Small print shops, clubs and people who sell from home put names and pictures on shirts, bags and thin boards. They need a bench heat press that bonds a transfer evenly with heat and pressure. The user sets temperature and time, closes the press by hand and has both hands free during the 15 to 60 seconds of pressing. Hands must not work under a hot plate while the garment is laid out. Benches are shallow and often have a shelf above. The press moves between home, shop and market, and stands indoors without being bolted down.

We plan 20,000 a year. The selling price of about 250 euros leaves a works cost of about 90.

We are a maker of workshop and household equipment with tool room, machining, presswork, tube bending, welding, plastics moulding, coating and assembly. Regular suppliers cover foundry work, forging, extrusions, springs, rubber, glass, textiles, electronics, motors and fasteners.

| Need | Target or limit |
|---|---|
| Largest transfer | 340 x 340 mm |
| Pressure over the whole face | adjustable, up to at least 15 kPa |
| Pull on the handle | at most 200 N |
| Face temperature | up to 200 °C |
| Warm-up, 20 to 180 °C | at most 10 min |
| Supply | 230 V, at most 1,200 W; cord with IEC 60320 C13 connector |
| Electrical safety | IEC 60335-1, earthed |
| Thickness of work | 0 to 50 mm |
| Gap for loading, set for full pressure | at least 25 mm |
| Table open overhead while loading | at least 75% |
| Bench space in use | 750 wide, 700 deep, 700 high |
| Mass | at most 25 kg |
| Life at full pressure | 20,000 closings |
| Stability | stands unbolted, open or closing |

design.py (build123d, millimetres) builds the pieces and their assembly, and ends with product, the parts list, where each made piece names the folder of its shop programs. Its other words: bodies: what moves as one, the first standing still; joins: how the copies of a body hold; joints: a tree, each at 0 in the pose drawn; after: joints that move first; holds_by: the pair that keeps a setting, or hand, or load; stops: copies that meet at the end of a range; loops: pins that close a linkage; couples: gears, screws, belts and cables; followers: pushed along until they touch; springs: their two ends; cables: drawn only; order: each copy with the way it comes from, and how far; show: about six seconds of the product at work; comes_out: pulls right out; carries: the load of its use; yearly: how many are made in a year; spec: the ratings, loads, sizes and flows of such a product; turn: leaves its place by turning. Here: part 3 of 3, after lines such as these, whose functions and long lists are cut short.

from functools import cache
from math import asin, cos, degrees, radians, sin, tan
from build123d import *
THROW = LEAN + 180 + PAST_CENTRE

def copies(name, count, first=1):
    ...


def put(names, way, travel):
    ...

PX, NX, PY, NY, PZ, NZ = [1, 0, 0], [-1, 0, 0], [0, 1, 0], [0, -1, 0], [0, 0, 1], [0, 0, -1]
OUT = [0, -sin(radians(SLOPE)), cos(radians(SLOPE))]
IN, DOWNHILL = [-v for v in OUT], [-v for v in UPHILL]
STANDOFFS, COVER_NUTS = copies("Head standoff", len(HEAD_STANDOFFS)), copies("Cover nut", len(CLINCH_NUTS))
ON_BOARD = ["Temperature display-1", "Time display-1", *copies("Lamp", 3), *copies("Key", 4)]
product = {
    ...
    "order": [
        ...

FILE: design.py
        {"group": "head", "steps": [
            {"put": ["Heater-1"]}, put("Platen-1", PZ, 60), put([*STANDOFFS, "Thermal cut-out-1", "Thermocouple-1", "Earth lug-1"], PZ, 30), put("Earth washer-1", PZ, 30), put("Earth screw-1", PZ, 30), put("Insulation-1", PZ, 30),
            {"group": "cover", "steps": [{"put": ["Cover-1"]}, put("Earth stud-1", PZ, 10), put([*COVER_NUTS, "Earth lug-3"], NZ, 40), put("Earth washer-3", NZ, 40), put("Earth nut-1", NZ, 40), put("Cable bush-1", PZ, 10),
                                         put(["Disc-1", *copies("Carrying handle", 2)], PZ, 10), put(copies("Handle washer", 4), PZ, 50), put([*copies("Handle screw", 4), *copies("Disc screw", 4)], PZ, 50),
                                         put(copies("Disc standoff", 4), NZ, 40)]},
            put("@cover", PZ, 45), put(copies("Disc screw", 2, 5), PZ, 20),  # the head is wired before the cover goes on
            put("Spring plate-1", PZ, 10), put(copies("Head screw", 2), PZ, 25), put(copies("Spring", 6), PZ, 10),
            # The disc springs are greased on to the lever and lined up with a drift while they are loose; the pivot pin draws them up
            {"group": "clamp", "steps": [{"put": ["Clamp body-1"]}, put("Plunger-1", NZ, 95), put("@lever", PZ, 20), put(copies("Disc spring", 2), NY, 20), put("Pivot pin-1", PX, 20), put(copies("Link rivet", 2), PX, 20),
                                         put("Link-1", NX, 10), put("Link-2", PX, 10), put("Domed plate-1", NZ, 35), put("Plunger nut-1", NZ, 25)]},
            put("@clamp", PZ, 10), {"put": ["Spring post-2"], "path": [[0, 0, 42], [0, 250, 0]]}, put(["Spring post-1", *copies("Spring post", 4, 3)], PZ, 260)]},
        put("@head", NY, 250), put(copies("Clamp bolt", 4), NY, 20),
        {"group": "shell", "steps": [{"put": ["Box shell-1"]}, put("Fuse holder-1", PY, 50), put("Fuse holder nut-1", NY, 45), put(["Mains inlet-1", "Mains switch-1"], PY, 50)]},
        put("@shell", NY, 10), *({"put": [name], "path": [[25, 0, 0], [0, -40, 100]]} for name in ("Box washer-4", "Side screw-1")),

        *({"put": names, "path": [[0, -55, 0], [0, -40, 100]]} for names in ([*copies("Box washer", 3), "Earth lug-2", "Triac-1"], [*copies("Box screw", 3), "Earth washer-2", "Triac screw-1"], ["Earth screw-2"])),
        {"group": "panel", "steps": [{"put": ["Box panel-1"]}, put("Heater socket-1", NY, 20), put("Heater socket nut-1", PY, 14),
                                     {"group": "board", "steps": [{"put": ["Board-1"]}, put(ON_BOARD, OUT, 10), put("Supply module-1", IN, 10)]}, put("@board", IN, 20), put(copies("Board screw", 4), IN, 15),
                                     put("Panel foil-1", OUT, 10)]},
        put("@panel", OUT, 40), put(copies("Panel screw", 4), IN, 60), put("Heater plug-1", NY, 10),
        put("Foam pad-1", NY, 400), put("Silicone pad-1", NY, 400),
    ],
    "show": [{"light": True, "seconds": 0.3}, {"move": {"lock": 180}, "seconds": 0.4}, {"move": {"arm.turn": 75}, "seconds": 1}, {"move": {"arm.turn": 0}, "seconds": 1},
             {"move": {"lock": 0}, "seconds": 0.3}, {"move": {"lever": THROW}, "seconds": 1.5}, {"light": True, "seconds": 0.7}, {"move": {"lever": 0}, "seconds": 1.2}],
    "carries": [{"on": ["Table-1"], "newtons": 3100}],

    "spec": {"volts": 230, "watts": 1050, "hot": {"Heater-1": 232, "Platen-1": 232}, "size": [386, 510, None],
             "work": [{"drive": "lever", "by": "arm", "out": "plunger", "travel": 40, "newtons": 2500}]},
}
